Electricians and panel builders put wire-end ferrules on stranded conductors hundreds of times a day, often with the other hand holding the cable inside a cabinet. They need hand pliers that crimp every common size without changing dies or setting a size. The crimp must be square, with four equal sides, so that it sits well in a clamp terminal. The smallest strands must not be cut.

The tool works in one hand. It must not let the user stop at a half-made crimp, yet a trapped wrong part must be easy to free. Wear must be adjustable without new parts. It lives in dry, dusty workshops and on sites, is oiled now and then, and travels in a tool pouch.

It will be sold worldwide at a low price, at about 100,000 a year.

| Need | Target or limit |
|---|---|
| Ferrules | DIN 46228, 0.25 to 6 mm², tube outside 1.1 to 3.9 mm |
| Opening when released | at least 4.2 mm across |
| Opening when closed empty | at most 0.8 mm across |
| Gaps between pressing faces, any size | at most 0.4 mm |
| Crimp length available | at least 10 mm |
| Force on each side of a 6 mm² crimp | at least 1.5 kN |
| Hand force for 6 mm² | at most 300 N |
| Tool may reopen by itself | only after reaching the last 4° of handle closing |
| Length, closed | at most 200 mm |
| Thickness overall | at most 22 mm |
| Mass | at most 400 g |
| Life at 6 mm² | at least 50,000 crimps |
| Factory cost | at most €12 |

**Design reasoning**

**One square for every size**

The opening has to shrink from over 4.2 mm to under 0.8 mm and stay square. Two V-shaped dies are the cheap answer, but they meet at one size. Dies that enclose a 4.2 mm square cannot go on to 0.8 mm. So I take four jaws that turn on four pins and slide past each other like an iris. The pins stand on a 17.6 mm circle. Each jaw's corner swings past its neighbour on an arc, so I give both the pressing and the sliding face that arc, about 12.4 mm in radius. The slit is then 0.08 mm at every size.

Five ribs, 0.15 mm high, grip the tube and run in grooves in the next jaw. Grooves 0.23 mm deep would open the gap beside a rib to 0.31 mm when neighbouring jaws sit at opposite ends of their 0.2 mm side play, and pin play can add 0.1 mm, which makes 0.41 mm and breaks the limit. I therefore make them 0.17 mm deep. The gap beside a rib is then 0.08 + 0.17 = 0.25 mm wherever the jaws sit, and 0.35 mm with pin play, before any moulding error. Above each rib 0.1 mm stays free, more than the slit, so the faces meet before a rib touches bottom. The square opens to 5.2 mm, or 4.9 mm between ribs.

A floating ring drives all four jaw tails. It turns 15.8° and is centred by the jaws' bosses. Each face moves 2.5 mm in that turn, or 9.1 mm per radian. I aim for 1.8 kN on each face, which takes 4 × 1.8 kN × 9.1 mm = 66 N m at the ring. With friction I plan for 77 N m.

**From the hand to 77 N m**

A handle fixed straight to the ring loses at once. At the 200 mm length limit the hand sits about 130 mm from the head's centre, and 77 N m / 0.13 m is 590 N. I need leverage that rises late in the stroke, so I use a toggle.

The moving handle hangs on the ring's lug, 31.5 mm from the centre, and on a link that pushes against a socket in the fixed handle. The crank is 12.8 mm long and the link 21.0 mm. The knee opens from 92° to 160°, where the link's heel meets the lug, so it cannot pass over centre. The handle swings 49°. Open, the grips measure about 115 mm over their backs where the hand pushes; whether one hand spans that has to be tried, and the swing cut if not.

At the end the thrust is 77 N m / 31 mm = 2.5 kN. Its line passes 12.8 × sin 20° = 4.4 mm from the handle's pivot, which makes 11 N m, or about 120 N from a hand 90 mm out. A thick ferrule asks most a little earlier: at 148° the thrust is about 2.0 kN but its arm 6.8 mm, which makes 13.6 N m, or 150 N. With friction I estimate 170 to 210 N.

**Letting a thick ferrule stop the jaws**

A 6 mm² ferrule halts the ring while the toggle still has about 3.6 mm to give. On a rigid socket the stroke could not finish. A coil spring for 2.5 kN would need wire of about 6 mm, and with a mean coil of four wire diameters it is 30 mm across, in a tool that may be 22 mm thick. The fixed handle needs steel along its length anyway, so I make that steel the spring.

Two levers carry the socket and are pinned at the rear of the handle. Their load returns to the head through the waisted tangs of the side plates. Levers and tangs bend in series, and a thicker ferrule bends them further and gets more force. On 0.25 mm² I expect about 0.2 kN a side.

At the tang's section 108 mm from the centre, about 1.8 kN acts across it 60 mm ahead, which makes 108 N m. Two plates of 2.5 mm, 12.6 mm high, see about 800 MPa. The levers work harder: 97 mm out they are 9.6 mm high and together 6 mm thick, and 1.8 kN × 49 mm makes over 900 MPa. Both therefore taper smoothly and are hardened and peened, and the levers' edge is ground too.

**A thin stack**

Crimp length asks for 10 mm, but between the plates there is only 6.4 mm. The jaws' noses therefore pass through star-shaped windows in the plates, and the pressing faces are 11.4 mm long. The same windows stop the noses when the tool is open.

The moving handle's cheeks lie in the same planes as the plates. Cheeks outside the plates would bring the pin ends to about 23 mm overall, past the 22 mm limit. Plates of 4 mm would also be wrong. Each has about 2,900 mm² of area, so the pair would gain nearly 70 g and pass 400 g.

**No half-made crimps**

The links carry four saw teeth round the knee pin, 7.5° apart. A sprung pawl in the handle leans on them and props against opening. It drops off the last tooth about 1.2° before the handle's stop, centres itself and trails back. A tail between the grips lifts it early; how easily under load has to be tested.

Four teeth are a coarse ratchet, and nothing is held before about 43° of the knee's 68°. By then the toggle has grown by 6.4 of its 8.4 mm, so a thick ferrule is already being pressed and can still be let go half made. That misses the brief. Before release the row of teeth must be lengthened to hold before any tube is touched, with a pawl that is thrown clear of the teeth at the end of the stroke and let back in only at full opening. Its room, its strength and the throw at either end have to be worked out and tested. The model below still has the four teeth and the pawl that trails back over them.

For wear, the handle's pivot is an eccentric pin with 0.3 mm throw. A star wheel turns it through six places 30° apart, and an M2.5 screw locks it. The highest place adds about a sixth to the load by estimate, so I size the toggle's parts for 2.9 kN.

**Making 100,000 cheaply**

The €12 aim rules out milling 6 mm rings, levers and links from bar. Each becomes a pair of 3 mm layers blanked from strip. The rings' edges are shaved and the links' teeth milled.

- **Side plates:** two identical blanks in C45 at 47 HRC, peened and blackened. Every hole is wider than the sheet is thick.
- **Jaws and pawl:** metal injection moulded in 42CrMo4, reamed and hardened to 52 HRC. Ribs, noses and bosses come from the mould. The jaws are nickel plated.
- **Rings, links and levers:** 42CrMo4, the levers at 49 HRC and the others at 52.
- **Jaw and lever pins:** 16MnCr5, hardened only on the shoulder, so the ends can still be upset. The lightly loaded spring anchor is soft C10C.
- **Moving handle:** an S355 channel, stamped and bent.
- **Eccentric and knee pins:** 42CrMo4 at 48 HRC.
- **Star wheel:** blanked C45.
- **Grips:** polypropylene sleeves, with 1 mm of TPE moulded on only where the hand bears.

I buy the screw, three DIN 6799 clips and two 3 × 12 dowels. Six sample ferrules go beside the tool; the two 16 mm² ones are outside its range.

**Order of assembly**

The pins are staked into the rear plate. Jaws, rings, levers and links drop in from the front, and the second plate is staked on. The return spring hooks in through the open upper edge of the neck. Pawl, pawl spring and dowels go into the handle, which slides over lug and links.

The eccentric and knee pins enter from behind. The knee pin's clips, the star wheel with its clip and the screw follow. The force is set on a gauge before the screw is tightened. The grips, with their pads already moulded on, are pressed on last.

**Check against the brief**

| Target | Verdict |
|---|---|
| Ferrule range, smallest strands uncut | to be tested; the opening takes every tube |
| Open at least 4.2 mm | met, 4.9 mm between ribs |
| Closed at most 0.8 mm | met, 0.15 mm, or 0.6 mm with all pin play |
| Gaps at most 0.4 mm | not shown; 0.25 mm beside a rib, or 0.35 mm with all side play and pin play, leaves 0.05 mm for errors of two moulded faces; the moulder must confirm that, or the faces be finished |
| Crimp length 10 mm | met, 11.4 mm |
| 1.5 kN a side | to be tested; about 1.8 kN expected |
| Hand force 300 N | to be tested; 170 to 210 N expected |
| Reopens only in last 4° | missed: before about 43° of the knee's 68° nothing holds; once the teeth engage, release comes in the last 1.2°, or about 2.5° at the highest setting |
| Length 200 mm | met, 175 mm |
| Thickness 22 mm | met, 19.7 mm from rear of grip to front pin end |
| Mass 400 g | met, 360 g |
| 50,000 crimps | to be tested; about 60,000 expected at the first setting, only about 12,000 at the last, which would miss |
| €12 | not costed; blanked layers, twin plates and moulded jaws serve it, but quotes have to settle it |

The upper settings are therefore for taking up wear, not for extra force on a new tool. There is no overload stop either: a 10 mm² ferrule or a solid rod can bend the springs for good. Before release the plates need a stop that catches the levers, and the toggle must be checked against it. The pivots are unsealed and rely on oil against dust, so a run in dust is still owed. For the pouch, the teeth hold the empty tool nearly shut until the tail is lifted.

design.py (build123d, millimetres) builds the pieces and their assembly, and ends with product, the parts list, where each made piece names the folder of its shop programs. Its other words: bodies: what moves as one, the first standing still; joins: how the copies of a body hold; joints: a tree, each at 0 in the pose drawn; after: joints that move first; holds_by: the pair that keeps a setting, or hand, or load; stops: copies that meet at the end of a range; loops: pins that close a linkage; followers: pushed along until they touch; springs: their two ends; order: each copy with the way it comes from, and how far; show: about six seconds of the product at work; stands: false if it is held, hung or bolted down; comes_out: pulls right out; along: threaded on before the wire is fixed; beside: lies by the product; yearly: how many are made in a year; spec: the ratings, loads, sizes and flows of such a product.

FILE: design.py
"""Self-adjusting square crimper for wire-end ferrules of 0.25 to 6 mm2, fully open."""
import functools
import math

from build123d import *


def polar(radius, angle):
    return Vector(radius, 0).rotate(Axis.Z, angle)


def point(place, spot=(0, 0), z=0):
    return (place * Pos(Vector(spot)) * Pos(0, 0, z)).position


# The stack: two inner layers between the side plates, or the handle's cheeks. Z runs across it, from its middle.
PLATE_T, CHEEK_T, LAYER_T, GAP, PLAY = 2.5, 2.5, 3, 6.4, 0.1
CORE_T = GAP - 2 * PLAY  # of the jaws and the pawl
FACE, CHEEK = GAP / 2 + PLATE_T, GAP / 2 + CHEEK_T
UP = (Align.CENTER, Align.CENTER, Align.MIN)

# Body: origin at the opening, X along the fixed handle. Outlines are corners (x, y, radius).
HEAD_R, NECK_ANGLE, NECK_LENGTH = 20.5, -5, 54
THROAT, THROAT_R = [(15, 11, 0), (40, 0.4, 0)], 5.5
LOBE, LOBE_R = Vector(46.5, 2), 9
ANCHOR, NECK_D, NECK_W, NECK_Z = Vector(37.2, 12.6), 3.3, 1, 0.3
JAW_PIN, ANCHOR_PIN, LEVER_PIN = (4.6, 3.8, 4.3), (4, 3.1, 3.9), (5.9, 5, 5.8)  # diameters of shoulder, upset end and head
PIN_HEAD = 0.3
TANG_HEEL, TANG_END = [(104, -2.3, 50), (150.5, -0.5, 5.8)], [(150.5, 11.2, 5.8), (134, 11.2, 20)]  # the grip sits on these edges
TANG = [(54, -2.6, 0), *TANG_HEEL, *TANG_END, (122, 13.4, 25), (108, 10.4, 100), (84, 7.5, 250), (60.5, 4.8, 10)]
LEVER = [(50, -3.3, 0), TANG_HEEL[1], *TANG_END, (119, 13.3, 12), (110, 9.3, 36), (84, 5.9, 250), (66, 3.2, 120), (50, 0.7, 0)]  # clears the pawl's tail
LEVER_PINS = [Vector(121.5, 5.6), Vector(144.3, 5.5)]
SOCKET, BALL_D, SOCKET_R, SOCKET_LIPS = Vector(47.5, -0.5), 7, 7.2, (157, 300)

# Iris. A jaw's origin is its pivot; its pressing face looks to -Y, its sliding face to +X. Jaws, pins and rings run in grease.
# The square is 5.2 mm when open and shuts to 0.15 mm, or to 0.6 mm with the play of all pins taken up.
IRIS_ANGLE, PIVOT, JAW_GAP, CORNER_ANGLE, NEST_ANGLE = -49, polar(8.8, 122), 0.08, -31, 15.5
# Each jaw's corner swings past its neighbour on a circle. Both faces follow that circle, so that the square stays closed at every size.
FACE_R = PIVOT.length * math.sqrt(2) - JAW_GAP
CORNER = polar(FACE_R / math.sqrt(2), CORNER_ANGLE)
NOSE, WINDOW_REACH = [(1.7, -4.3, 0), (7, 1, 0)], 7.8  # the nose's back, from toe to tip; how far the window reaches from the pivot
JAW_FRONT = [(8, 0, 0), (8, -5.2, 0), (3.2, -5.2, 0), (1.9, -4.5, 0)]  # the faces lie within this, and the ribs run out at its toe
RIBS, RIB_PITCH, RIB_W, RIB_H, RIB_FLANK = 5, 2.2, 1, 0.15, 40
RIB_NEST = 0.17  # depth of the grooves they run in: shallow for a small gap, yet the faces meet before a rib touches bottom
JAW_BACK = [(0.8, -4.3, 0), (-2.4, -2.4, 0), (-2.6, 2.3, 0), (-1.2, 4, 2), (-0.9, 7.2, 0), (2.8, 6.9, 0), (2.1, 4.2, 2)]
BOSS_R = 3.6  # the rings run on the four bosses
TAIL, TAIL_D, NOTCH_ANGLE, NOTCH_DEPTH = polar(7.2, 82), 4.3, 74, 6
RING_R, LUG_R = 20.4, 6.3
EAR, EAR_R, HOOK_D = Vector(26.1, -5.2), 2.5, 2
EAR_LAND = 1  # a countersink from behind leaves this for the hook, so that the spring runs midway between the plates

# Moving handle: origin at the eccentric pin, X along the channel's back.
ELBOW, HANDLE_ANGLE = Vector(27.2, -15.2), -55.5
KNEE, PIN_D = Vector(10.8, 7.4), 5
THROW, JOURNAL_D, COLLAR_D, FLAT = polar(0.3, 20), 6, 7, 2
BACK_Y, BACK_FROM, BACK_TO, BEND_R = -7.5, 45, 110, 2
RELIEF = [(21, -7.4, 2), (26, -3.6, 8), (41, -1.2, 5)]  # sweeps out ahead of the bends, to spare the cheeks a sharp notch
CHEEK_TAIL = [(BACK_TO, 1.2, 1), (96, 1.7, 0)]  # nearly parallel to the back, for the barbs
CHEEK_EDGE = [(32, 10, 0), (18.7, 11.5, 10), (10.3, 13.9, 2), (-8.8, 7.2, 7.5), (-8.8, RELIEF[0][1], 8.4)]
WHEEL_R, WHEEL_T, SCALLOPS, SCALLOP_PITCH, SCALLOP_R = 7.2, 2.5, 6, 30, 1.6
SCREW_R, SCREW_ANGLE, SCREW_D, SCREW_L, SCREW_PITCH = 7.8, 69, 2.5, 5, 0.45  # M2.5
GROOVE_D, GROOVE_W, CLIP_T, PIN_END = 4, 0.8, 0.7, 1.8  # grooves for DIN 6799 clips
END_PLAY = 0.2  # for each sheet under a clip, which may come thick
WHEEL_GROOVE, KNEE_GROOVE = CHEEK + WHEEL_T + 2 * END_PLAY, CHEEK + END_PLAY
CLIPS = [(Vector(), WHEEL_GROOVE), (KNEE, KNEE_GROOVE), (KNEE, -KNEE_GROOVE - CLIP_T)]

# Link: origin at the knee pin, axes as the handle's. The pawl points at the knee pin.
TOGGLE_SHUT, EYE_R = 160, 5.7  # the angle at the knee at the end of the stroke, and the eye round its pin
HEEL = [(-5, -2.7, 0), (4, -4, 0), (6, -8, 0), (9.5, -6, 2), (9.3, 1.8, 3)]
# Saw teeth, each with a ramp and a steep catch. The pawl's tip fits their roots, across both links.
TEETH, TOOTH_PITCH, FIRST_TOOTH, CATCH, TIP_R, ROOT_R, TIP_ROUND, ROOT_ROUND = 4, 7.5, 28, 1.9, 15.6, 14.2, 0.2, 0.5
PAWL_AIM, PAWL_R, PAWL_TIP, PAWL_ROUND, PAWL_WEDGE, PAWL_T = 178, 3.3, 6.5, 0.45, 12, 2.5
PAWL = KNEE - polar(21, PAWL_AIM)
RELEASE, RELEASE_W = polar(11.3, 49), 3.9
PAWL_EYE, PAWL_ANCHOR = polar(7, -10), PAWL + polar(25, -10)
DOWEL_D, DOWEL_L, DOWEL_FIT = 3, 12, 0.03
RETURN_COIL, PAWL_COIL = (5.8, 0.85), (4.2, 0.5)  # outside diameter, wire

# Grips. Rows are (x, inner edge, outer edge, half thickness); a mouth is cut along its line, a pad lies within its outline.
FIXED_ROWS = [(42, -6.6, 30.5, 8.5), (47, -6.4, 31, 8.6), (52.5, -6.2, 30.2, 8.8), (56, -6.1, 26.4, 9), (60, -5.9, 22.4, 9.2), (66, -5.7, 20.1, 9.3),
              (73, -5.4, 19.4, 9.3), (140, -2.8, 17.3, 8.8), (146, -2.5, 17, 8.7), (150.5, -1.8, 15.4, 8.4), (153.2, 0, 12.6, 7), (154.5, 3.5, 9.5, 3.2)]
FIXED_MOUTH = [(57.5, -9, 0), (51, 6.5, 25), (42.5, 14.5, 3), (54, 34, 0)]
PALM_PAD = [(61, 30, 0), (62.8, 15, 10), (67.5, 5, 3.5), (78, 16.6, 6), (132, 15.2, 9), (142, 8, 10), (160, 7.5, 0), (160, 30, 0)]
MOVING_ROWS = [(11, 14.5, -17.2, 8.6), (16, 14, -18, 8.7), (20, 13.6, -17.5, 8.9), (24, 13.2, -15.3, 9), (28.5, 12.8, -12.8, 9), (34, 12.4, -11.5, 9),
               (41, 11.6, -13, 9), (48, 10.7, -14, 9), (56, 9.7, -12.6, 8.9), (64, 8.7, -11.2, 8.8), (72, 7.8, -10.6, 8.7), (96, 5, -11, 8.4),
               (111, 3.2, -11.7, 8.1), (118.5, 1.3, -12.1, 7.7), (123.3, -0.6, -11.2, 6.6), (126, -2.2, -9.3, 4.6), (127.2, -3.7, -7.2, 2.2)]
MOVING_MOUTH = [(35, 15.5, 0), (12.5, -20, 0)]
FINGER_PAD = [(29, -16, 0), (44, 0.8, 3.8), (53.5, -17, 0)]
HEEL_PAD = [(108, -15, 0), (117.5, -6.8, 6), (133, -8, 0), (133, -15, 0)]
PAD_T, MOUTH_R, PINCH, CORE_DRAFT = 1, 1.5, 0.04, 0.55
BARBS, BARB_PITCH, BARB_L, BARB_H = 3, 4, 2, 0.25
# The rooms inside the grips: a seat that pinches the steel along its edges, and drafted rooms (outline, half thickness at the far end).
# The fixed grip goes on along the tang's heel, at a slant, so that its seat stays low under the palm pad and leaves a wall of 1.4 mm or more.
SLANT = 1.7
FIXED_SEAT = [(30, -5.1, 0), (150.6, -0.5 + PINCH, 5.5), (150.6, 11.2 - PINCH, 5.5), (135, 11.2 - PINCH, 5), (124, 13.4, 20),
              (61, 12, 2), (56, 15.7, 2), (30, 18.1, 0)]
FIXED_ROOMS = [([(30, -4.1, 0), (148.5, 0.5, 4), (148.5, 10.2, 4), (134, 10.2, 5), (122, 12, 20), (60, 10.8, 2), (55, 14.8, 2), (30, 17, 0)],
                FACE + PIN_HEAD),  # clears the pins' heads
               ([(30, -12, 0), (82, -12, 0), (80, 0, 0), (30, 0, 0)], FACE + 0.1),  # lets the waist bend, and clears the pawl
               ([(30, 9, 0), (147, 9, 0), (142, 13.7, 4), (63, 16.4, 5), (57, 19.5, 5), (51.5, 24.5, 2), (30, 25, 0)], 2)]  # cores out roof and guard
MOVING_SEAT = [(0, BACK_Y + PINCH, 0), (BACK_TO, BACK_Y + PINCH, 0), *[(x, y - PINCH, 0) for x, y, _ in CHEEK_TAIL], (0, 14.2, 0)]
MOVING_ROOMS = [([(0, -2.8, 0), (BACK_TO, -2.8, 0), *[(x, y - 1, 0) for x, y, _ in CHEEK_TAIL], (0, 13.2, 0)], CHEEK),
                ([(0, -7.6, 0), (23, -7.6, 0), (33, -3, 0), (33, 0, 0), (0, 0, 0)], CHEEK + 0.1),  # clears the cheeks ahead of the back
                ([(108, -6.7, 0), (122.5, -6.7, 1.5), (122.5, -3, 1.5), (BACK_TO, 0, 0), (108, 0, 0)], 3),  # cores out the end
                ([(0, -11.5, 0), (22, -11.5, 4), (31, -7, 0), (0, 0, 0)], 3),  # cores out the guard
                ([(0, 5, 0), (50, 5, 0), (50, 16, 0), (0, 16, 0)], CHEEK - 1.3)]  # slot for the pawl's tail
SPRING_SLOT = [(40, -2.8, 0), (68, -2.5, 2.4), (68, 2.5, 2.4), (40, 2.8, 0)]

# Sample ferrules to DIN 46228, in a row: tube diameter and length, collar width and depth, height. The two widest are for a larger tool.
FERRULES = {"Orange": (1.7, 8, 5.6, 3, 14), "Red": (2.4, 8, 7.4, 4, 16), "Bare": (6.1, 18, 0, 0, 18),
            "Blue": (2.5, 8, 5, 5, 15), "Yellow": (3.9, 12, 6.8, 6.8, 20), "Green": (6.1, 18, 9.5, 9.5, 28)}
ROW = Pos(28.5, -66) * Rot(0, 0, -36)
ALONG_ROW = {"Orange": 0, "Red": 10.8, "Bare": 23.8, "Blue": 35.7, "Yellow": 47.2, "Green": 61}

TOOL = Plane.XZ.location * Pos(0, HEAD_R) * Rot(0, 0, 47)
IN_BODY = Pos(ELBOW) * Rot(0, 0, HANDLE_ANGLE)
HANDLE = TOOL * IN_BODY
QUARTERS = [Rot(0, 0, IRIS_ANGLE + 90 * k) for k in range(4)]
SCREW, LUG = polar(SCREW_R, SCREW_ANGLE), point(IN_BODY, THROW)
BALL, CRANK = point(IN_BODY.inverse(), SOCKET) - KNEE, THROW - KNEE
SWING = TOGGLE_SHUT - BALL.get_angle(CRANK)  # of the knee
PULL, PAWL_PULL = (EAR - ANCHOR).normalized(), PAWL_EYE.normalized()
RETURN_ENDS = point(TOOL, ANCHOR - PULL * (NECK_D + RETURN_COIL[1]) / 2, NECK_Z), point(TOOL, EAR, -EAR_LAND / 2)
PAWL_ENDS = point(HANDLE, PAWL_ANCHOR + PAWL_PULL * (DOWEL_D + PAWL_COIL[1]) / 2), point(HANDLE, PAWL + PAWL_EYE)


def rounded(corners):
    """A face through corners (x, y, radius)."""
    with BuildSketch() as face:
        with BuildLine():
            FilletPolyline([c[:2] for c in corners], radius=[c[2] for c in corners], close=True)
        make_face()
    return face.sketch if face.face().normal_at().Z > 0 else Sketch([-face.face()])


def corner(spot, radius=0):
    return spot.X, spot.Y, radius


def near(sketch, *spots):
    return [sketch.vertices().sort_by_distance(tuple(Vector(s)))[0] for s in spots]


def barbs(rear, front, side):
    """Corners of the saw teeth that bite into a grip, along an edge from its rear end; their steep faces look to the head."""
    start = Vector(rear[:2])
    along = (Vector(front[:2]) - start).normalized()
    teeth = [(rear[2] + 1 + k * BARB_PITCH + step, rise) for k in range(BARBS) for step, rise in ((0, 0), (BARB_L, BARB_H), (BARB_L + 0.1, 0))]
    return [corner(start + along * step + Vector(0, side * rise)) for step, rise in teeth]


def star_window():
    """Clears the jaws' noses as they swing; its slanted sides are their stop when the tool is open."""
    slant = NOSE[0][0] - NOSE[0][1] - 0.04
    tip = PIVOT + Vector(WINDOW_REACH, WINDOW_REACH - slant)
    root = Vector(PIVOT.X + tip.X - PIVOT.Y + slant, tip.X)
    return rounded([corner(point(q, spot), radius) for q in QUARTERS for spot, radius in ((tip, 0.5), (root, 6.5))])


def make_side_plate():
    neck = polar(HEAD_R, 90 + NECK_ANGLE)
    with BuildPart() as plate:
        with BuildSketch() as outline:
            Circle(HEAD_R)
            with Locations(LOBE):
                Circle(LOBE_R)
            add(rounded([corner(neck), *THROAT, *TANG[:2], *barbs(*TANG_HEEL[::-1], -1)[::-1], *TANG[2:], corner(neck + polar(NECK_LENGTH, NECK_ANGLE), 3)]))
            fillet(near(outline, THROAT[0][:2]), THROAT_R)
            fillet(near(outline, THROAT[1][:2], TANG[0][:2]), 1)
            add(star_window(), mode=Mode.SUBTRACT)
            for spots, (_, end, _) in (([point(q, PIVOT) for q in QUARTERS], JAW_PIN), ([ANCHOR], ANCHOR_PIN), (LEVER_PINS, LEVER_PIN)):
                with Locations(spots):
                    Circle(end / 2, mode=Mode.SUBTRACT)
        extrude(amount=PLATE_T)
    return plate.part


def ribbed(radius, width, height):
    """A drum with the die's ribs round it."""
    with BuildPart() as drum:
        with BuildSketch(Plane.XZ):
            Rectangle(radius, 3 * FACE, align=(Align.MIN, Align.CENTER))
            with Locations((radius, 0)), GridLocations(0, RIB_PITCH, 1, RIBS):
                Trapezoid(width, height, RIB_FLANK, rotation=-90, align=(Align.CENTER, Align.MIN))
        revolve()
    return drum.part


def make_jaw():
    with BuildPart() as jaw:
        with BuildSketch():
            Circle(BOSS_R)
            with Locations(TAIL):
                Circle(TAIL_D / 2)
            add(rounded([NOSE[1], *JAW_FRONT, *JAW_BACK]))
            Circle((JAW_PIN[0] + PLAY) / 2, mode=Mode.SUBTRACT)
        extrude(amount=CORE_T / 2, both=True)
        chamfer(jaw.edges().filter_by(GeomType.CIRCLE).filter_by(lambda e: e.is_closed), 0.3)  # leads onto the pin's shoulder
        with BuildSketch():  # the noses
            add(rounded([*NOSE, *JAW_FRONT]))
        extrude(amount=FACE, both=True)
        with Locations(CORNER.rotate(Axis.Z, 90)):  # the pressing face
            add(ribbed(FACE_R, RIB_W, RIB_H), mode=Mode.INTERSECT)
        with Locations(CORNER + polar(FACE_R + JAW_GAP, NEST_ANGLE)):  # the sliding face, grooved for the next jaw's ribs
            add(ribbed(FACE_R + JAW_GAP, RIB_W + 4 * PLAY, RIB_NEST), mode=Mode.SUBTRACT)
    return jaw.part


def drive_ring(ear):
    with BuildPart() as ring:
        with BuildSketch() as outline:
            Circle(RING_R)
            SlotCenterPoint(LUG / 2, LUG, 2 * LUG_R)
            for side, radius in ((20, 8), (-20, 16)):
                fillet(near(outline, LUG.normalized().rotate(Axis.Z, side) * RING_R), radius)
            if ear:
                top = EAR + Vector(EAR_R, EAR_R)
                add(rounded([corner(polar(RING_R - 0.2, 6)), (RING_R + 0.3, top.Y, 2.5), corner(top, EAR_R), (top.X, LUG.Y, 0), corner(LUG / 2)]))
                with Locations(EAR):
                    Circle(HOOK_D / 2, mode=Mode.SUBTRACT)
            Circle(PIVOT.length + BOSS_R + PLAY, mode=Mode.SUBTRACT)
            with Locations([q * Pos(PIVOT + TAIL - polar(NOTCH_DEPTH / 2, NOTCH_ANGLE)) for q in QUARTERS]):
                SlotCenterToCenter(NOTCH_DEPTH + PLAY, TAIL_D + 1.5 * PLAY, rotation=NOTCH_ANGLE, mode=Mode.SUBTRACT)
            with Locations(LUG):
                Circle((JOURNAL_D + PLAY) / 2, mode=Mode.SUBTRACT)
        extrude(amount=LAYER_T)
        if ear:
            with Locations(EAR):
                Cone(HOOK_D / 2 + LAYER_T - EAR_LAND, HOOK_D / 2, LAYER_T - EAR_LAND, align=UP, mode=Mode.SUBTRACT)
    return ring.part


def make_front_ring():
    return drive_ring(ear=False)


def make_rear_ring():
    return drive_ring(ear=True)


def make_spring_lever():
    left, right = SOCKET_LIPS
    with BuildPart() as lever:
        with BuildSketch() as outline:
            add(rounded(LEVER))
            with Locations(SOCKET):
                Circle(SOCKET_R)
                Circle((BALL_D + PLAY) / 2, mode=Mode.SUBTRACT)
                Polygon((0, 0), *[polar(2 * SOCKET_R, a) for a in (left, (left + right) / 2, right)], align=None, mode=Mode.SUBTRACT)
            fillet(near(outline, SOCKET + polar(SOCKET_R, 5)), 6)
            fillet(near(outline, SOCKET + polar(SOCKET_R, -30)), 1.5)
            fillet(near(outline, *[SOCKET + polar(SOCKET_R, a) for a in SOCKET_LIPS]), 1.5)
            slack = Vector(0, PLAY / 2)  # each hole bears on its pin on the loaded side, so that no stroke is lost here
            with Locations(LEVER_PINS[0] + slack, LEVER_PINS[1] - slack):
                Circle((LEVER_PIN[0] + PLAY) / 2, mode=Mode.SUBTRACT)
        extrude(amount=LAYER_T)
    return lever.part


def make_link():
    tooth = [(TIP_R, 0, TIP_ROUND), (ROOT_R, CATCH, ROOT_ROUND)]
    teeth = [corner(polar(r, FIRST_TOOTH + k * TOOTH_PITCH + a), radius) for k in range(TEETH) for r, a, radius in tooth][:-1]
    shank = [(4.2, 10.9, 4), corner(BALL + polar(2.5, -15)), corner(BALL + polar(2.5, 240)), (-12.6, 11.5, 5)]
    with BuildPart() as link:
        with BuildSketch():
            add(rounded([*HEEL, *teeth, *shank]))
            Circle(EYE_R)
            with Locations(BALL):
                Circle(BALL_D / 2)
            with Locations(CRANK.rotate(Axis.Z, SWING)):  # the heel's seat on the lug ends the stroke
                Circle(LUG_R, mode=Mode.SUBTRACT)
            Circle((PIN_D + PLAY) / 2, mode=Mode.SUBTRACT)
        extrude(amount=LAYER_T)
    return link.part


def cheek_outline():
    bend = BACK_Y + BEND_R + CHEEK_T
    return rounded([*RELIEF, (BACK_FROM, bend, 0), (BACK_TO, bend, 0), CHEEK_TAIL[0], *barbs(*CHEEK_TAIL, 1), CHEEK_TAIL[1], *CHEEK_EDGE])


def make_moving_handle():
    with BuildPart() as handle:
        with BuildSketch(Plane.XY.offset(GAP / 2), Plane.XY.offset(-CHEEK)):
            add(cheek_outline())
        extrude(amount=CHEEK_T)
        with BuildSketch(Plane.YZ.offset(BACK_FROM)):  # the back
            with Locations((BACK_Y + CHEEK, 0)):
                RectangleRounded(2 * CHEEK, 2 * CHEEK, BEND_R + CHEEK_T)
                RectangleRounded(GAP, GAP, BEND_R, mode=Mode.SUBTRACT)
            split(bisect_by=Plane.YZ.offset(BACK_Y + BEND_R + CHEEK_T), keep=Keep.BOTTOM)
        extrude(amount=BACK_TO - BACK_FROM)
        with Locations(KNEE, (0, 0)):
            Hole((PIN_D + PLAY) / 2)
        with Locations(PAWL, PAWL_ANCHOR):
            Hole((DOWEL_D - DOWEL_FIT) / 2)
        with Locations((0, 0, -CHEEK)):
            Cylinder((COLLAR_D + PLAY) / 2, GAP, mode=Mode.SUBTRACT)
        with Locations((SCREW.X, SCREW.Y, CHEEK)):
            Cylinder(SCREW_D / 2, GAP, mode=Mode.SUBTRACT)
    return handle.part


def make_pawl():
    with BuildPart() as pawl:
        with BuildSketch() as hub:  # hub and nose fill the channel
            Circle(PAWL_R)
            point_at = PAWL_TIP + PAWL_ROUND / math.sin(math.radians(PAWL_WEDGE))
            flanks = [polar(point_at, PAWL_AIM) - polar(point_at - 1, PAWL_AIM + side * PAWL_WEDGE) for side in (1, -1)]
            add(rounded([corner(polar(point_at, PAWL_AIM), PAWL_ROUND), *map(corner, flanks)]))
            fillet(hub.vertices().sort_by_distance((0, 0, 0))[:3].filter_by_position(Axis.X, -PAWL_R, 0), 1)
        extrude(amount=CORE_T / 2, both=True)
        with BuildSketch():
            SlotCenterPoint(RELEASE / 2, RELEASE, RELEASE_W)
            SlotCenterPoint(PAWL_EYE / 2, PAWL_EYE, 2 * EAR_R)
        extrude(amount=PAWL_T / 2, both=True)
        Hole((DOWEL_D + PLAY) / 2)
        with Locations(PAWL_EYE):
            Hole(HOOK_D / 2)
    return pawl.part


def make_star_wheel():
    with BuildPart() as wheel:
        with BuildSketch() as outline:
            Circle((PIN_D + PLAY) / 2)
            split(bisect_by=Plane.YZ.offset(FLAT + PLAY / 2), keep=Keep.BOTTOM)
            keyed = outline.sketch_local
            Circle(WHEEL_R)
            with PolarLocations(SCREW_R, SCALLOPS, SCREW_ANGLE, SCALLOPS * SCALLOP_PITCH):
                Circle(SCALLOP_R, mode=Mode.SUBTRACT)
            fillet(outline.vertices().filter_by_position(Axis.X, -WHEEL_R, SCREW_R - SCALLOP_R), 0.4)
            add(keyed, mode=Mode.SUBTRACT)
        extrude(amount=WHEEL_T)
    return wheel.part

def groove(z, diameter=GROOVE_D, width=GROOVE_W):
    """The ring that is taken out of a pin, from z upward."""
    with BuildPart() as cut:
        with BuildSketch(Plane.XY.offset(z)):
            Circle(diameter)
            Circle(diameter / 2, mode=Mode.SUBTRACT)
        extrude(amount=width)
    return cut.part

def make_eccentric_pin():
    with BuildPart() as pin:
        with Locations((0, 0, -CHEEK)):
            Cylinder(COLLAR_D / 2, CHEEK_T, align=UP)
        with Locations(THROW):
            Cylinder(JOURNAL_D / 2, GAP)
        Cylinder(PIN_D / 2, WHEEL_GROOVE + PIN_END, align=UP)
        chamfer(pin.edges().sort_by(Axis.Z)[-1], 0.3)
        add(groove(WHEEL_GROOVE), mode=Mode.SUBTRACT)
        with Locations((FLAT + PIN_D / 2, 0, CHEEK - PLAY)):  # keys the star wheel
            Box(PIN_D, PIN_D, GAP, align=UP, mode=Mode.SUBTRACT)
    return pin.part


def make_knee_pin():
    with BuildPart() as pin:
        Cylinder(PIN_D / 2, 2 * (KNEE_GROOVE + PIN_END))
        chamfer(pin.edges().filter_by(GeomType.CIRCLE), 0.3)
        add([groove(KNEE_GROOVE), groove(-KNEE_GROOVE - GROOVE_W)], mode=Mode.SUBTRACT)
    return pin.part


def shoulder_pin(shoulder, end, head):
    """Spaces the side plates; its ends are upset to fill their holes and form the heads."""
    with BuildPart() as pin:
        Cylinder(head / 2, 2 * (FACE + PIN_HEAD))
        fillet(pin.edges().filter_by(GeomType.CIRCLE), 0.25)
        add(groove(-FACE, end, 2 * FACE), mode=Mode.SUBTRACT)
        Cylinder(shoulder / 2, GAP)
    return pin.part


def make_jaw_pin():
    return shoulder_pin(*JAW_PIN)


def make_lever_pin():
    return shoulder_pin(*LEVER_PIN)


def make_anchor_pin():
    with BuildPart() as pin:
        add(shoulder_pin(*ANCHOR_PIN))
        add(groove(NECK_Z - NECK_W / 2, NECK_D, NECK_W), mode=Mode.SUBTRACT)  # takes the spring's hook
    return pin.part


def coil(outer, wire, start, end):
    """An extension spring's room, from hook to hook."""
    with BuildPart() as spring:
        Cylinder(outer / 2, (end - start).length, align=UP)
        Hole(outer / 2 - wire)
    return spring.part


def make_return_spring():
    return coil(*RETURN_COIL, *RETURN_ENDS)


def make_pawl_spring():
    return coil(*PAWL_COIL, *PAWL_ENDS)


def grip_half(rows, inset=0):
    """The front half of a grip's body: round on the hand's side, squarer toward the other grip."""
    sections, steps = [], [math.ceil((b[0] - a[0]) / 8) for a, b in zip(rows, rows[1:])]
    even = [[u + (v - u) * k / n for u, v in zip(a, b)] for a, b, n in zip(rows, rows[1:], steps) for k in range(n)]
    for x, inner, outer, half in [*even, rows[-1]]:
        way, half = math.copysign(1, outer - inner), half - inset
        outer, lean = outer - way * inset, way * 0.03 * half
        radius = min(0.92 * half, 0.62 * abs(outer - inner))
        face = rounded([(inner, 0, 0), (inner + lean, half, 0.33 * radius), (outer - lean, half, radius), (outer, 0, 0)]).face()
        sections.append(Plane.YZ.offset(x - inset * (x - rows[0][0]) / (rows[-1][0] - rows[0][0])) * face)
    with BuildPart() as body:
        loft(sections)
    return body.part


def prism(corners, half=12):
    with BuildPart() as body:
        with BuildSketch():
            add(rounded(corners))
        extrude(amount=half, both=True)
    return body.part


@functools.cache
def grip_skin(moving):
    """The front half of a grip with its pads, solid, with the mouth cut and rounded."""
    rows, line = (MOVING_ROWS, MOVING_MOUTH) if moving else (FIXED_ROWS, FIXED_MOUTH)
    ahead = rounded([*line, (0, line[-1][1], 0), (0, line[0][1], 0)]).face()
    with BuildPart() as skin:
        add(grip_half(rows))
        loft([Pos(0, 0, -1) * ahead, Pos(0.4, 0, 10) * ahead], mode=Mode.SUBTRACT)
        fillet([e for e in skin.edges(Select.NEW) if e.center().Z > 0.05], MOUTH_R)
    return skin.part


def pad_zone(rows, corners):
    """What lies within the corners, down to a pad's depth."""
    with BuildPart() as zone:
        add(prism(corners))
        add(grip_half(rows, PAD_T), mode=Mode.SUBTRACT)
    return zone.part


def room(corners, half):
    """A room in a grip, with draft toward the mouth."""
    mouth, end = min(c[0] for c in corners), max(c[0] for c in corners)
    wide = half + (end - mouth) * math.tan(math.radians(CORE_DRAFT))
    with BuildPart() as body:
        add(prism(corners))
        with BuildSketch(Plane.XZ):
            Polygon((mouth, -wide), (end, -half), (end, half), (mouth, wide), align=None)
        extrude(amount=40, both=True, mode=Mode.INTERSECT)
    return body.part


def fixed_core():
    with BuildPart() as core:
        add(prism(FIXED_SEAT, FACE - PINCH))
        add([room(*r) for r in FIXED_ROOMS])
    return core.part


def moving_core():
    with BuildPart() as core:
        add(prism(MOVING_SEAT, CHEEK - PINCH))
        fillet(core.edges().filter_by(Axis.X).group_by(Axis.Y)[0], BEND_R + CHEEK_T)
        add([room(*r) for r in MOVING_ROOMS])
        with BuildSketch(Plane.XZ):
            add(rounded(SPRING_SLOT))
        extrude(amount=-16)
    return core.part


def fixed_sleeve():
    return grip_skin(False) - pad_zone(FIXED_ROWS, PALM_PAD)


def moving_sleeve():
    return grip_skin(True) - pad_zone(MOVING_ROWS, FINGER_PAD) - pad_zone(MOVING_ROWS, HEEL_PAD)


def mirrored(half, tool, mode):
    with BuildPart() as part:
        add(half)
        add(tool, mode=mode)
        mirror(about=Plane.XY)
    return part.part


def make_fixed_grip():
    return mirrored(fixed_sleeve(), fixed_core(), Mode.SUBTRACT)


def make_moving_grip():
    return mirrored(moving_sleeve(), moving_core(), Mode.SUBTRACT)


# The pads are soft rubber, moulded over the hard sleeves where the hand bears.
def make_palm_pad():
    return mirrored(grip_skin(False), pad_zone(FIXED_ROWS, PALM_PAD), Mode.INTERSECT)


def make_finger_pad():
    return mirrored(grip_skin(True), pad_zone(MOVING_ROWS, FINGER_PAD), Mode.INTERSECT)


def make_heel_pad():
    return mirrored(grip_skin(True), pad_zone(MOVING_ROWS, HEEL_PAD), Mode.INTERSECT)


def make_clip():
    """DIN 6799, for a groove of 4."""
    with BuildPart() as clip:
        with BuildSketch():
            Circle(4.5)
            Circle(GROOVE_D / 2, mode=Mode.SUBTRACT)
            Rectangle(6, 3.3, align=(Align.MIN, Align.CENTER), mode=Mode.SUBTRACT)
        extrude(amount=CLIP_T)
    return clip.part


def make_lock_screw():
    """ISO 7045 M2.5 x 5, class 8.8, with a locking patch."""
    with BuildPart() as screw:
        Cylinder(2.5, 2.1, align=UP)
        fillet(screw.edges().sort_by(Axis.Z)[-1], 1.1)
        with Locations((0, 0, -SCREW_L)):
            Cylinder(SCREW_D / 2, SCREW_L, align=UP)
        with BuildSketch(Plane.XY.offset(2.1)):
            for turn in (45, 135):
                Rectangle(2.8, 0.6, rotation=turn)
        extrude(amount=-1.2, mode=Mode.SUBTRACT)
    return screw.part


def make_dowel():
    """ISO 8734 3 x 12, hardened."""
    with BuildPart() as dowel:
        Cylinder(DOWEL_D / 2, DOWEL_L, align=UP)
    return dowel.part


def make_ferrule_tube(kind):
    d, length, collar, _, height = FERRULES[kind]
    with BuildPart() as tube:
        if collar:
            with Locations((0, 0, height - length - 1)):
                Cylinder(d / 2, length + 1, align=UP)
        else:
            Cylinder(d / 2, length, align=UP)
            Cone(d / 2 + 0.8, d / 2, 1.2, align=UP)
            Cone(d / 2 + 0.55, d / 2 - 0.2, 1.2, align=UP, mode=Mode.SUBTRACT)
        Hole(d / 2 - 0.2)
    return tube.part


def make_ferrule_collar(kind):
    d, length, width, depth, height = FERRULES[kind]
    with BuildPart() as collar:
        for wall, mode in ((0, Mode.ADD), (0.35, Mode.SUBTRACT)):
            top = height - length - 3 * wall
            shoulder = top - 0.4 * (width - d) - 0.5
            with BuildSketch() as mouth:
                Circle(width / 2 - wall) if width == depth else RectangleRounded(width - 2 * wall, depth - 2 * wall, 1.2 - wall)
            extrude(amount=shoulder, mode=mode)
            with BuildSketch(Plane.XY.offset(top)) as neck:
                Circle(d / 2 + (0 if wall else 0.2))
            loft([Pos(0, 0, shoulder) * mouth.face(), neck.sketch.face()], mode=mode)
        Hole(d / 2)
    return collar.part


def between(start, end):
    return Plane(start, x_dir=(end - start).cross(Vector(0, 1, 0)), z_dir=end - start).location


if __name__ == "__main__":
    plate, jaw, jaw_pin, lever, lever_pin, link = make_side_plate(), make_jaw(), make_jaw_pin(), make_spring_lever(), make_lever_pin(), make_link()
    clip, dowel = make_clip(), make_dowel()
    rear, front = Pos(0, 0, -LAYER_T), Pos(0, 0, 0)
    stand = {kind: ROW * Pos(x, 0) for kind, x in ALONG_ROW.items()}
    assembly = Compound(children=[
        *[TOOL * Pos(0, 0, z) * plate for z in (-FACE, GAP / 2)],  # Side plate
        *[TOOL * q * Pos(PIVOT) * jaw for q in QUARTERS],  # Jaw
        *[TOOL * q * Pos(PIVOT) * jaw_pin for q in QUARTERS],  # Jaw pin
        TOOL * Pos(ANCHOR) * make_anchor_pin(),  # Anchor pin-1
        TOOL * rear * make_rear_ring(),  # Rear ring-1
        TOOL * front * make_front_ring(),  # Front ring-1
        *[TOOL * layer * lever for layer in (rear, front)],  # Spring lever
        *[TOOL * Pos(spot) * lever_pin for spot in LEVER_PINS],  # Lever pin
        *[HANDLE * Pos(KNEE) * layer * link for layer in (rear, front)],  # Link
        HANDLE * make_moving_handle(),  # Moving handle-1
        HANDLE * make_eccentric_pin(),  # Eccentric pin-1
        HANDLE * Pos(KNEE) * make_knee_pin(),  # Knee pin-1
        HANDLE * Pos(0, 0, CHEEK) * make_star_wheel(),  # Star wheel-1
        HANDLE * Pos(SCREW.X, SCREW.Y, CHEEK + WHEEL_T) * make_lock_screw(),  # Lock screw-1
        *[HANDLE * Pos(spot.X, spot.Y, z) * Rot(0, 0, SCREW_ANGLE) * clip for spot, z in CLIPS],  # Clip
        HANDLE * Pos(PAWL) * make_pawl(),  # Pawl-1
        *[HANDLE * Pos(spot.X, spot.Y, -DOWEL_L / 2) * dowel for spot in (PAWL, PAWL_ANCHOR)],  # Dowel
        between(*RETURN_ENDS) * make_return_spring(),  # Return spring-1
        between(*PAWL_ENDS) * make_pawl_spring(),  # Pawl spring-1
        TOOL * make_fixed_grip(),  # Fixed grip-1
        TOOL * make_palm_pad(),  # Palm pad-1
        HANDLE * make_moving_grip(),  # Moving grip-1
        HANDLE * make_finger_pad(),  # Finger pad-1
        HANDLE * make_heel_pad(),  # Heel pad-1
        stand["Orange"] * make_ferrule_tube("Orange"),  # Orange ferrule tube-1
        stand["Orange"] * make_ferrule_collar("Orange"),  # Orange ferrule collar-1
        stand["Red"] * make_ferrule_tube("Red"),  # Red ferrule tube-1
        stand["Red"] * make_ferrule_collar("Red"),  # Red ferrule collar-1
        stand["Bare"] * make_ferrule_tube("Bare"),  # Bare ferrule-1
        stand["Blue"] * make_ferrule_tube("Blue"),  # Blue ferrule tube-1
        stand["Blue"] * make_ferrule_collar("Blue"),  # Blue ferrule collar-1
        stand["Yellow"] * make_ferrule_tube("Yellow"),  # Yellow ferrule tube-1
        stand["Yellow"] * make_ferrule_collar("Yellow"),  # Yellow ferrule collar-1
        stand["Green"] * make_ferrule_tube("Green"),  # Green ferrule tube-1
        stand["Green"] * make_ferrule_collar("Green"),  # Green ferrule collar-1
    ])


def made(material, *names, finish="blackened steel", **more):
    return {name: {"folder": name.lower().replace(" ", "_"), "material": material, "finish": finish, **more} for name in names}


def ferrule(size, finish="tin", material="copper"):
    return {"bought": f"wire-end ferrule DIN 46228 {size}", "finish": finish, "material": material, "prop": True}


def copies(name, count):
    return [f"{name}-{n + 1}" for n in range(count)]


def way(place, angle):
    return point(place, polar(1, angle)) - point(place)


COLLARS = {"Orange": ("twin 2 x 0.5 mm2 x 8", "#f58a2a"), "Red": ("twin 2 x 1 mm2 x 8", "#e8303a"), "Blue": ("2.5 mm2 x 8", "#1440c0"),
           "Yellow": ("6 mm2 x 12", "#f5dc1e"), "Green": ("16 mm2 x 18", "#1ea050")}
FRONT, BEHIND, ABOVE = (0, -1, 0), (0, 1, 0), (0, 0, 1)
UNSCREWED = 360 * math.ceil(SCREW_L / SCREW_PITCH)
PINS = [*copies("Jaw pin", 4), "Anchor pin-1", *copies("Lever pin", 2)]

product = {
    "name": "Self-adjusting square ferrule crimper",
    "yearly": 100000,
    "pieces": {
        **made("steel C45", "Side plate", "Star wheel"),
        **made("alloy steel 42CrMo4", "Jaw", finish="nickel"),
        **made("alloy steel 42CrMo4", "Rear ring", "Front ring", "Link", "Pawl", "Eccentric pin", "Knee pin"),
        **made("alloy steel 42CrMo4", "Spring lever"),
        **made("case-hardening steel 16MnCr5", "Jaw pin", "Lever pin", set=True),
        **made("cold-heading steel C10C", "Anchor pin", set=True),
        **made("spring steel", "Return spring", "Pawl spring"),
        **made("structural steel S355", "Moving handle"),
        **made("PP", "Fixed grip", "Moving grip", finish="#e0202c plastic"),
        **made("TPE", "Palm pad", "Finger pad", "Heel pad", finish="#1c4c9c plastic"),
        "Lock screw": {"bought": "ISO7045 M2.5x5", "finish": "nickel"},
        "Clip": {"bought": "DIN6799 4", "finish": "blackened steel"},
        "Dowel": {"bought": "hardened dowel pin ISO 8734 3 x 12", "material": "bearing steel 100Cr6", "finish": "steel"},
        "Bare ferrule": ferrule("bare 16 mm2 x 18"),
        **{f"{kind} ferrule tube": ferrule(size) for kind, (size, _) in COLLARS.items()},
        **{f"{kind} ferrule collar": ferrule(size, f"{colour} plastic", "PP") for kind, (size, colour) in COLLARS.items()},
    },
    "bodies": {
        "body": ["Side plate-1"],
        "ring": ["Rear ring-1", "Front ring-1"],
        "handle": ["Moving handle-1", *copies("Dowel", 2), "Pawl spring-1", "Moving grip-1", "Finger pad-1", "Heel pad-1"],
        "knee pin": ["Knee pin-1", "Clip-2", "Clip-3"],
        "eccentric": ["Eccentric pin-1", "Star wheel-1", "Clip-1"],
        "screw": ["Lock screw-1"],
        "link": copies("Link", 2),
        "pawl": ["Pawl-1"],
        **{f"jaw {n}": [f"Jaw-{n}"] for n in (1, 2, 3, 4)},
    },
    "joins": [
        *[[pin, plate, "stake"] for pin in PINS for plate in copies("Side plate", 2)],
        *[[dowel, "Moving handle-1", "press"] for dowel in copies("Dowel", 2)],
        ["Clip-1", "Eccentric pin-1", "snap"], ["Clip-2", "Knee pin-1", "snap"], ["Clip-3", "Knee pin-1", "snap"],
        ["Fixed grip-1", "Side plate-1", "press"], ["Fixed grip-1", "Side plate-2", "press"], ["Moving grip-1", "Moving handle-1", "press"],
        ["Palm pad-1", "Fixed grip-1", "overmould"], ["Finger pad-1", "Moving grip-1", "overmould"], ["Heel pad-1", "Moving grip-1", "overmould"],
    ],
    "joints": [
        {"name": "ring", "type": "hinge", "on": "body", "moves": "ring", "at": point(TOOL), "axis": FRONT},
        # The socket is not fixed: once a ferrule halts the jaws, both levers and both tangs bend and let the stroke finish
        {"name": "socket", "type": "hinge", "on": "body", "moves": "link", "at": point(TOOL, SOCKET), "axis": FRONT},
        {"name": "squeeze", "type": "hinge", "on": "link", "moves": "handle", "at": point(HANDLE, KNEE), "axis": FRONT, "range": [0, SWING], "holds_by": "hand"},
        {"name": "knee pin", "type": "hinge", "on": "handle", "moves": "knee pin", "at": point(HANDLE, KNEE), "axis": FRONT},  # it floats between its clips
        {"name": "lock screw", "type": "screw", "on": "handle", "moves": "screw", "at": point(HANDLE, SCREW), "axis": FRONT, "pitch": SCREW_PITCH,
         "range": [0, UNSCREWED], "comes_out": True},
        # With the screw out, the wheel turns to the five further scallops, which lengthen the toggle by up to 0.7 mm.
        {"name": "setting", "type": "hinge", "on": "handle", "moves": "eccentric", "at": point(HANDLE), "axis": FRONT,
         "after": {"lock screw": UNSCREWED}, "holds_by": ["Lock screw-1", "Star wheel-1"]},
        # The pawl also leans 33 degrees the other way, on the return
        {"name": "pawl", "type": "hinge", "on": "handle", "moves": "pawl", "at": point(HANDLE, PAWL), "axis": FRONT, "range": [0, 40]},
        *[{"name": f"jaw {n}", "type": "hinge", "on": "body", "moves": f"jaw {n}", "at": point(TOOL * q, PIVOT), "axis": FRONT} for n, q in enumerate(QUARTERS, 1)],
    ],
    "loops": [
        {"between": ["eccentric", "ring"], "at": point(TOOL, LUG), "axis": FRONT},
        *[{"between": ["ring", f"jaw {n}"], "type": "slot", "at": point(TOOL * q, PIVOT + TAIL), "axis": FRONT, "along": way(TOOL * q, NOTCH_ANGLE)}
          for n, q in enumerate(QUARTERS, 1)],
    ],
    "stops": [{"joint": "squeeze", "at": 0, "between": ["Jaw-1", "Side plate-2"]}, {"joint": "squeeze", "at": SWING, "between": ["Link-2", "Front ring-1"]}],
    "followers": [{"joint": "pawl", "between": ["Pawl-1", "Link-2"], "toward": -1}],
    "springs": [{"copy": "Return spring-1", "from": ["body", RETURN_ENDS[0]], "to": ["ring", RETURN_ENDS[1]]},
                {"copy": "Pawl spring-1", "from": ["handle", PAWL_ENDS[0]], "to": ["pawl", PAWL_ENDS[1]]}],
    "order": [
        {"put": ["Side plate-1"]},
        # The pins' rear ends are upset at once, so that they stand firm and square for what follows.
        {"put": PINS, "from": FRONT, "travel": 15},
        *[{"put": [name], "from": FRONT, "travel": 15}
          for name in (*copies("Jaw", 4), "Rear ring-1", "Front ring-1", *copies("Spring lever", 2), *copies("Link", 2), "Side plate-2")],
        {"put": ["Return spring-1"], "from": way(TOOL, 90), "travel": 30},
        {"group": "handle", "steps": [
            {"put": ["Moving handle-1"]},
            *[{"put": [name], "from": way(HANDLE, 90), "travel": 15} for name in ("Pawl-1", "Pawl spring-1")],
            {"put": copies("Dowel", 2), "from": FRONT, "travel": 15}]},
        {"put": ["@handle"], "from": way(HANDLE, -20), "travel": 50},
        {"put": ["Eccentric pin-1", "Knee pin-1"], "from": BEHIND, "travel": 20},
        *[{"put": [clip], "from": -way(HANDLE, SCREW_ANGLE), "travel": 8} for clip in ("Clip-2", "Clip-3")],
        {"put": ["Star wheel-1"], "from": FRONT, "travel": 10},
        {"put": ["Clip-1"], "from": -way(HANDLE, SCREW_ANGLE), "travel": 8},
        {"put": ["Lock screw-1"], "from": FRONT, "travel": 10},
        {"group": "fixed grip", "steps": [{"put": ["Fixed grip-1"]}, {"put": ["Palm pad-1"], "from": way(TOOL, 90), "travel": 20}]},
        {"put": ["@fixed grip"], "from": way(TOOL, SLANT), "travel": 110},
        {"group": "moving grip", "steps": [{"put": ["Moving grip-1"]}, {"put": ["Finger pad-1", "Heel pad-1"], "from": way(HANDLE, -90), "travel": 20}]},
        {"put": ["@moving grip"], "from": way(HANDLE, 0), "travel": 100},
        {"put": ["Bare ferrule-1"], "from": ABOVE, "travel": 30},
        *[{"put": [f"{kind} ferrule tube-1", f"{kind} ferrule collar-1"], "from": ABOVE, "travel": 30} for kind in COLLARS],
    ],
    "show": [{"move": {"squeeze": to, "setting": 0}, "seconds": time} for to, time in ((50, 1.5), (SWING, 1.5), (0, 0.8), (SWING, 1.5), (0, 0.8))],
    # The ring runs free at first; its torque rises to this figure only at the end of a 6 mm2 crimp, where the toggle is strongest
    "spec": {"grams": 360, "work": [{"drive": "squeeze", "by": "hand", "out": "ring", "travel": 15.5, "newtons": 77000}]},
    "stands": False,
    "beside": ["Bare ferrule-1", *[f"{kind} ferrule {part}-1" for kind in COLLARS for part in ("tube", "collar")]],
}
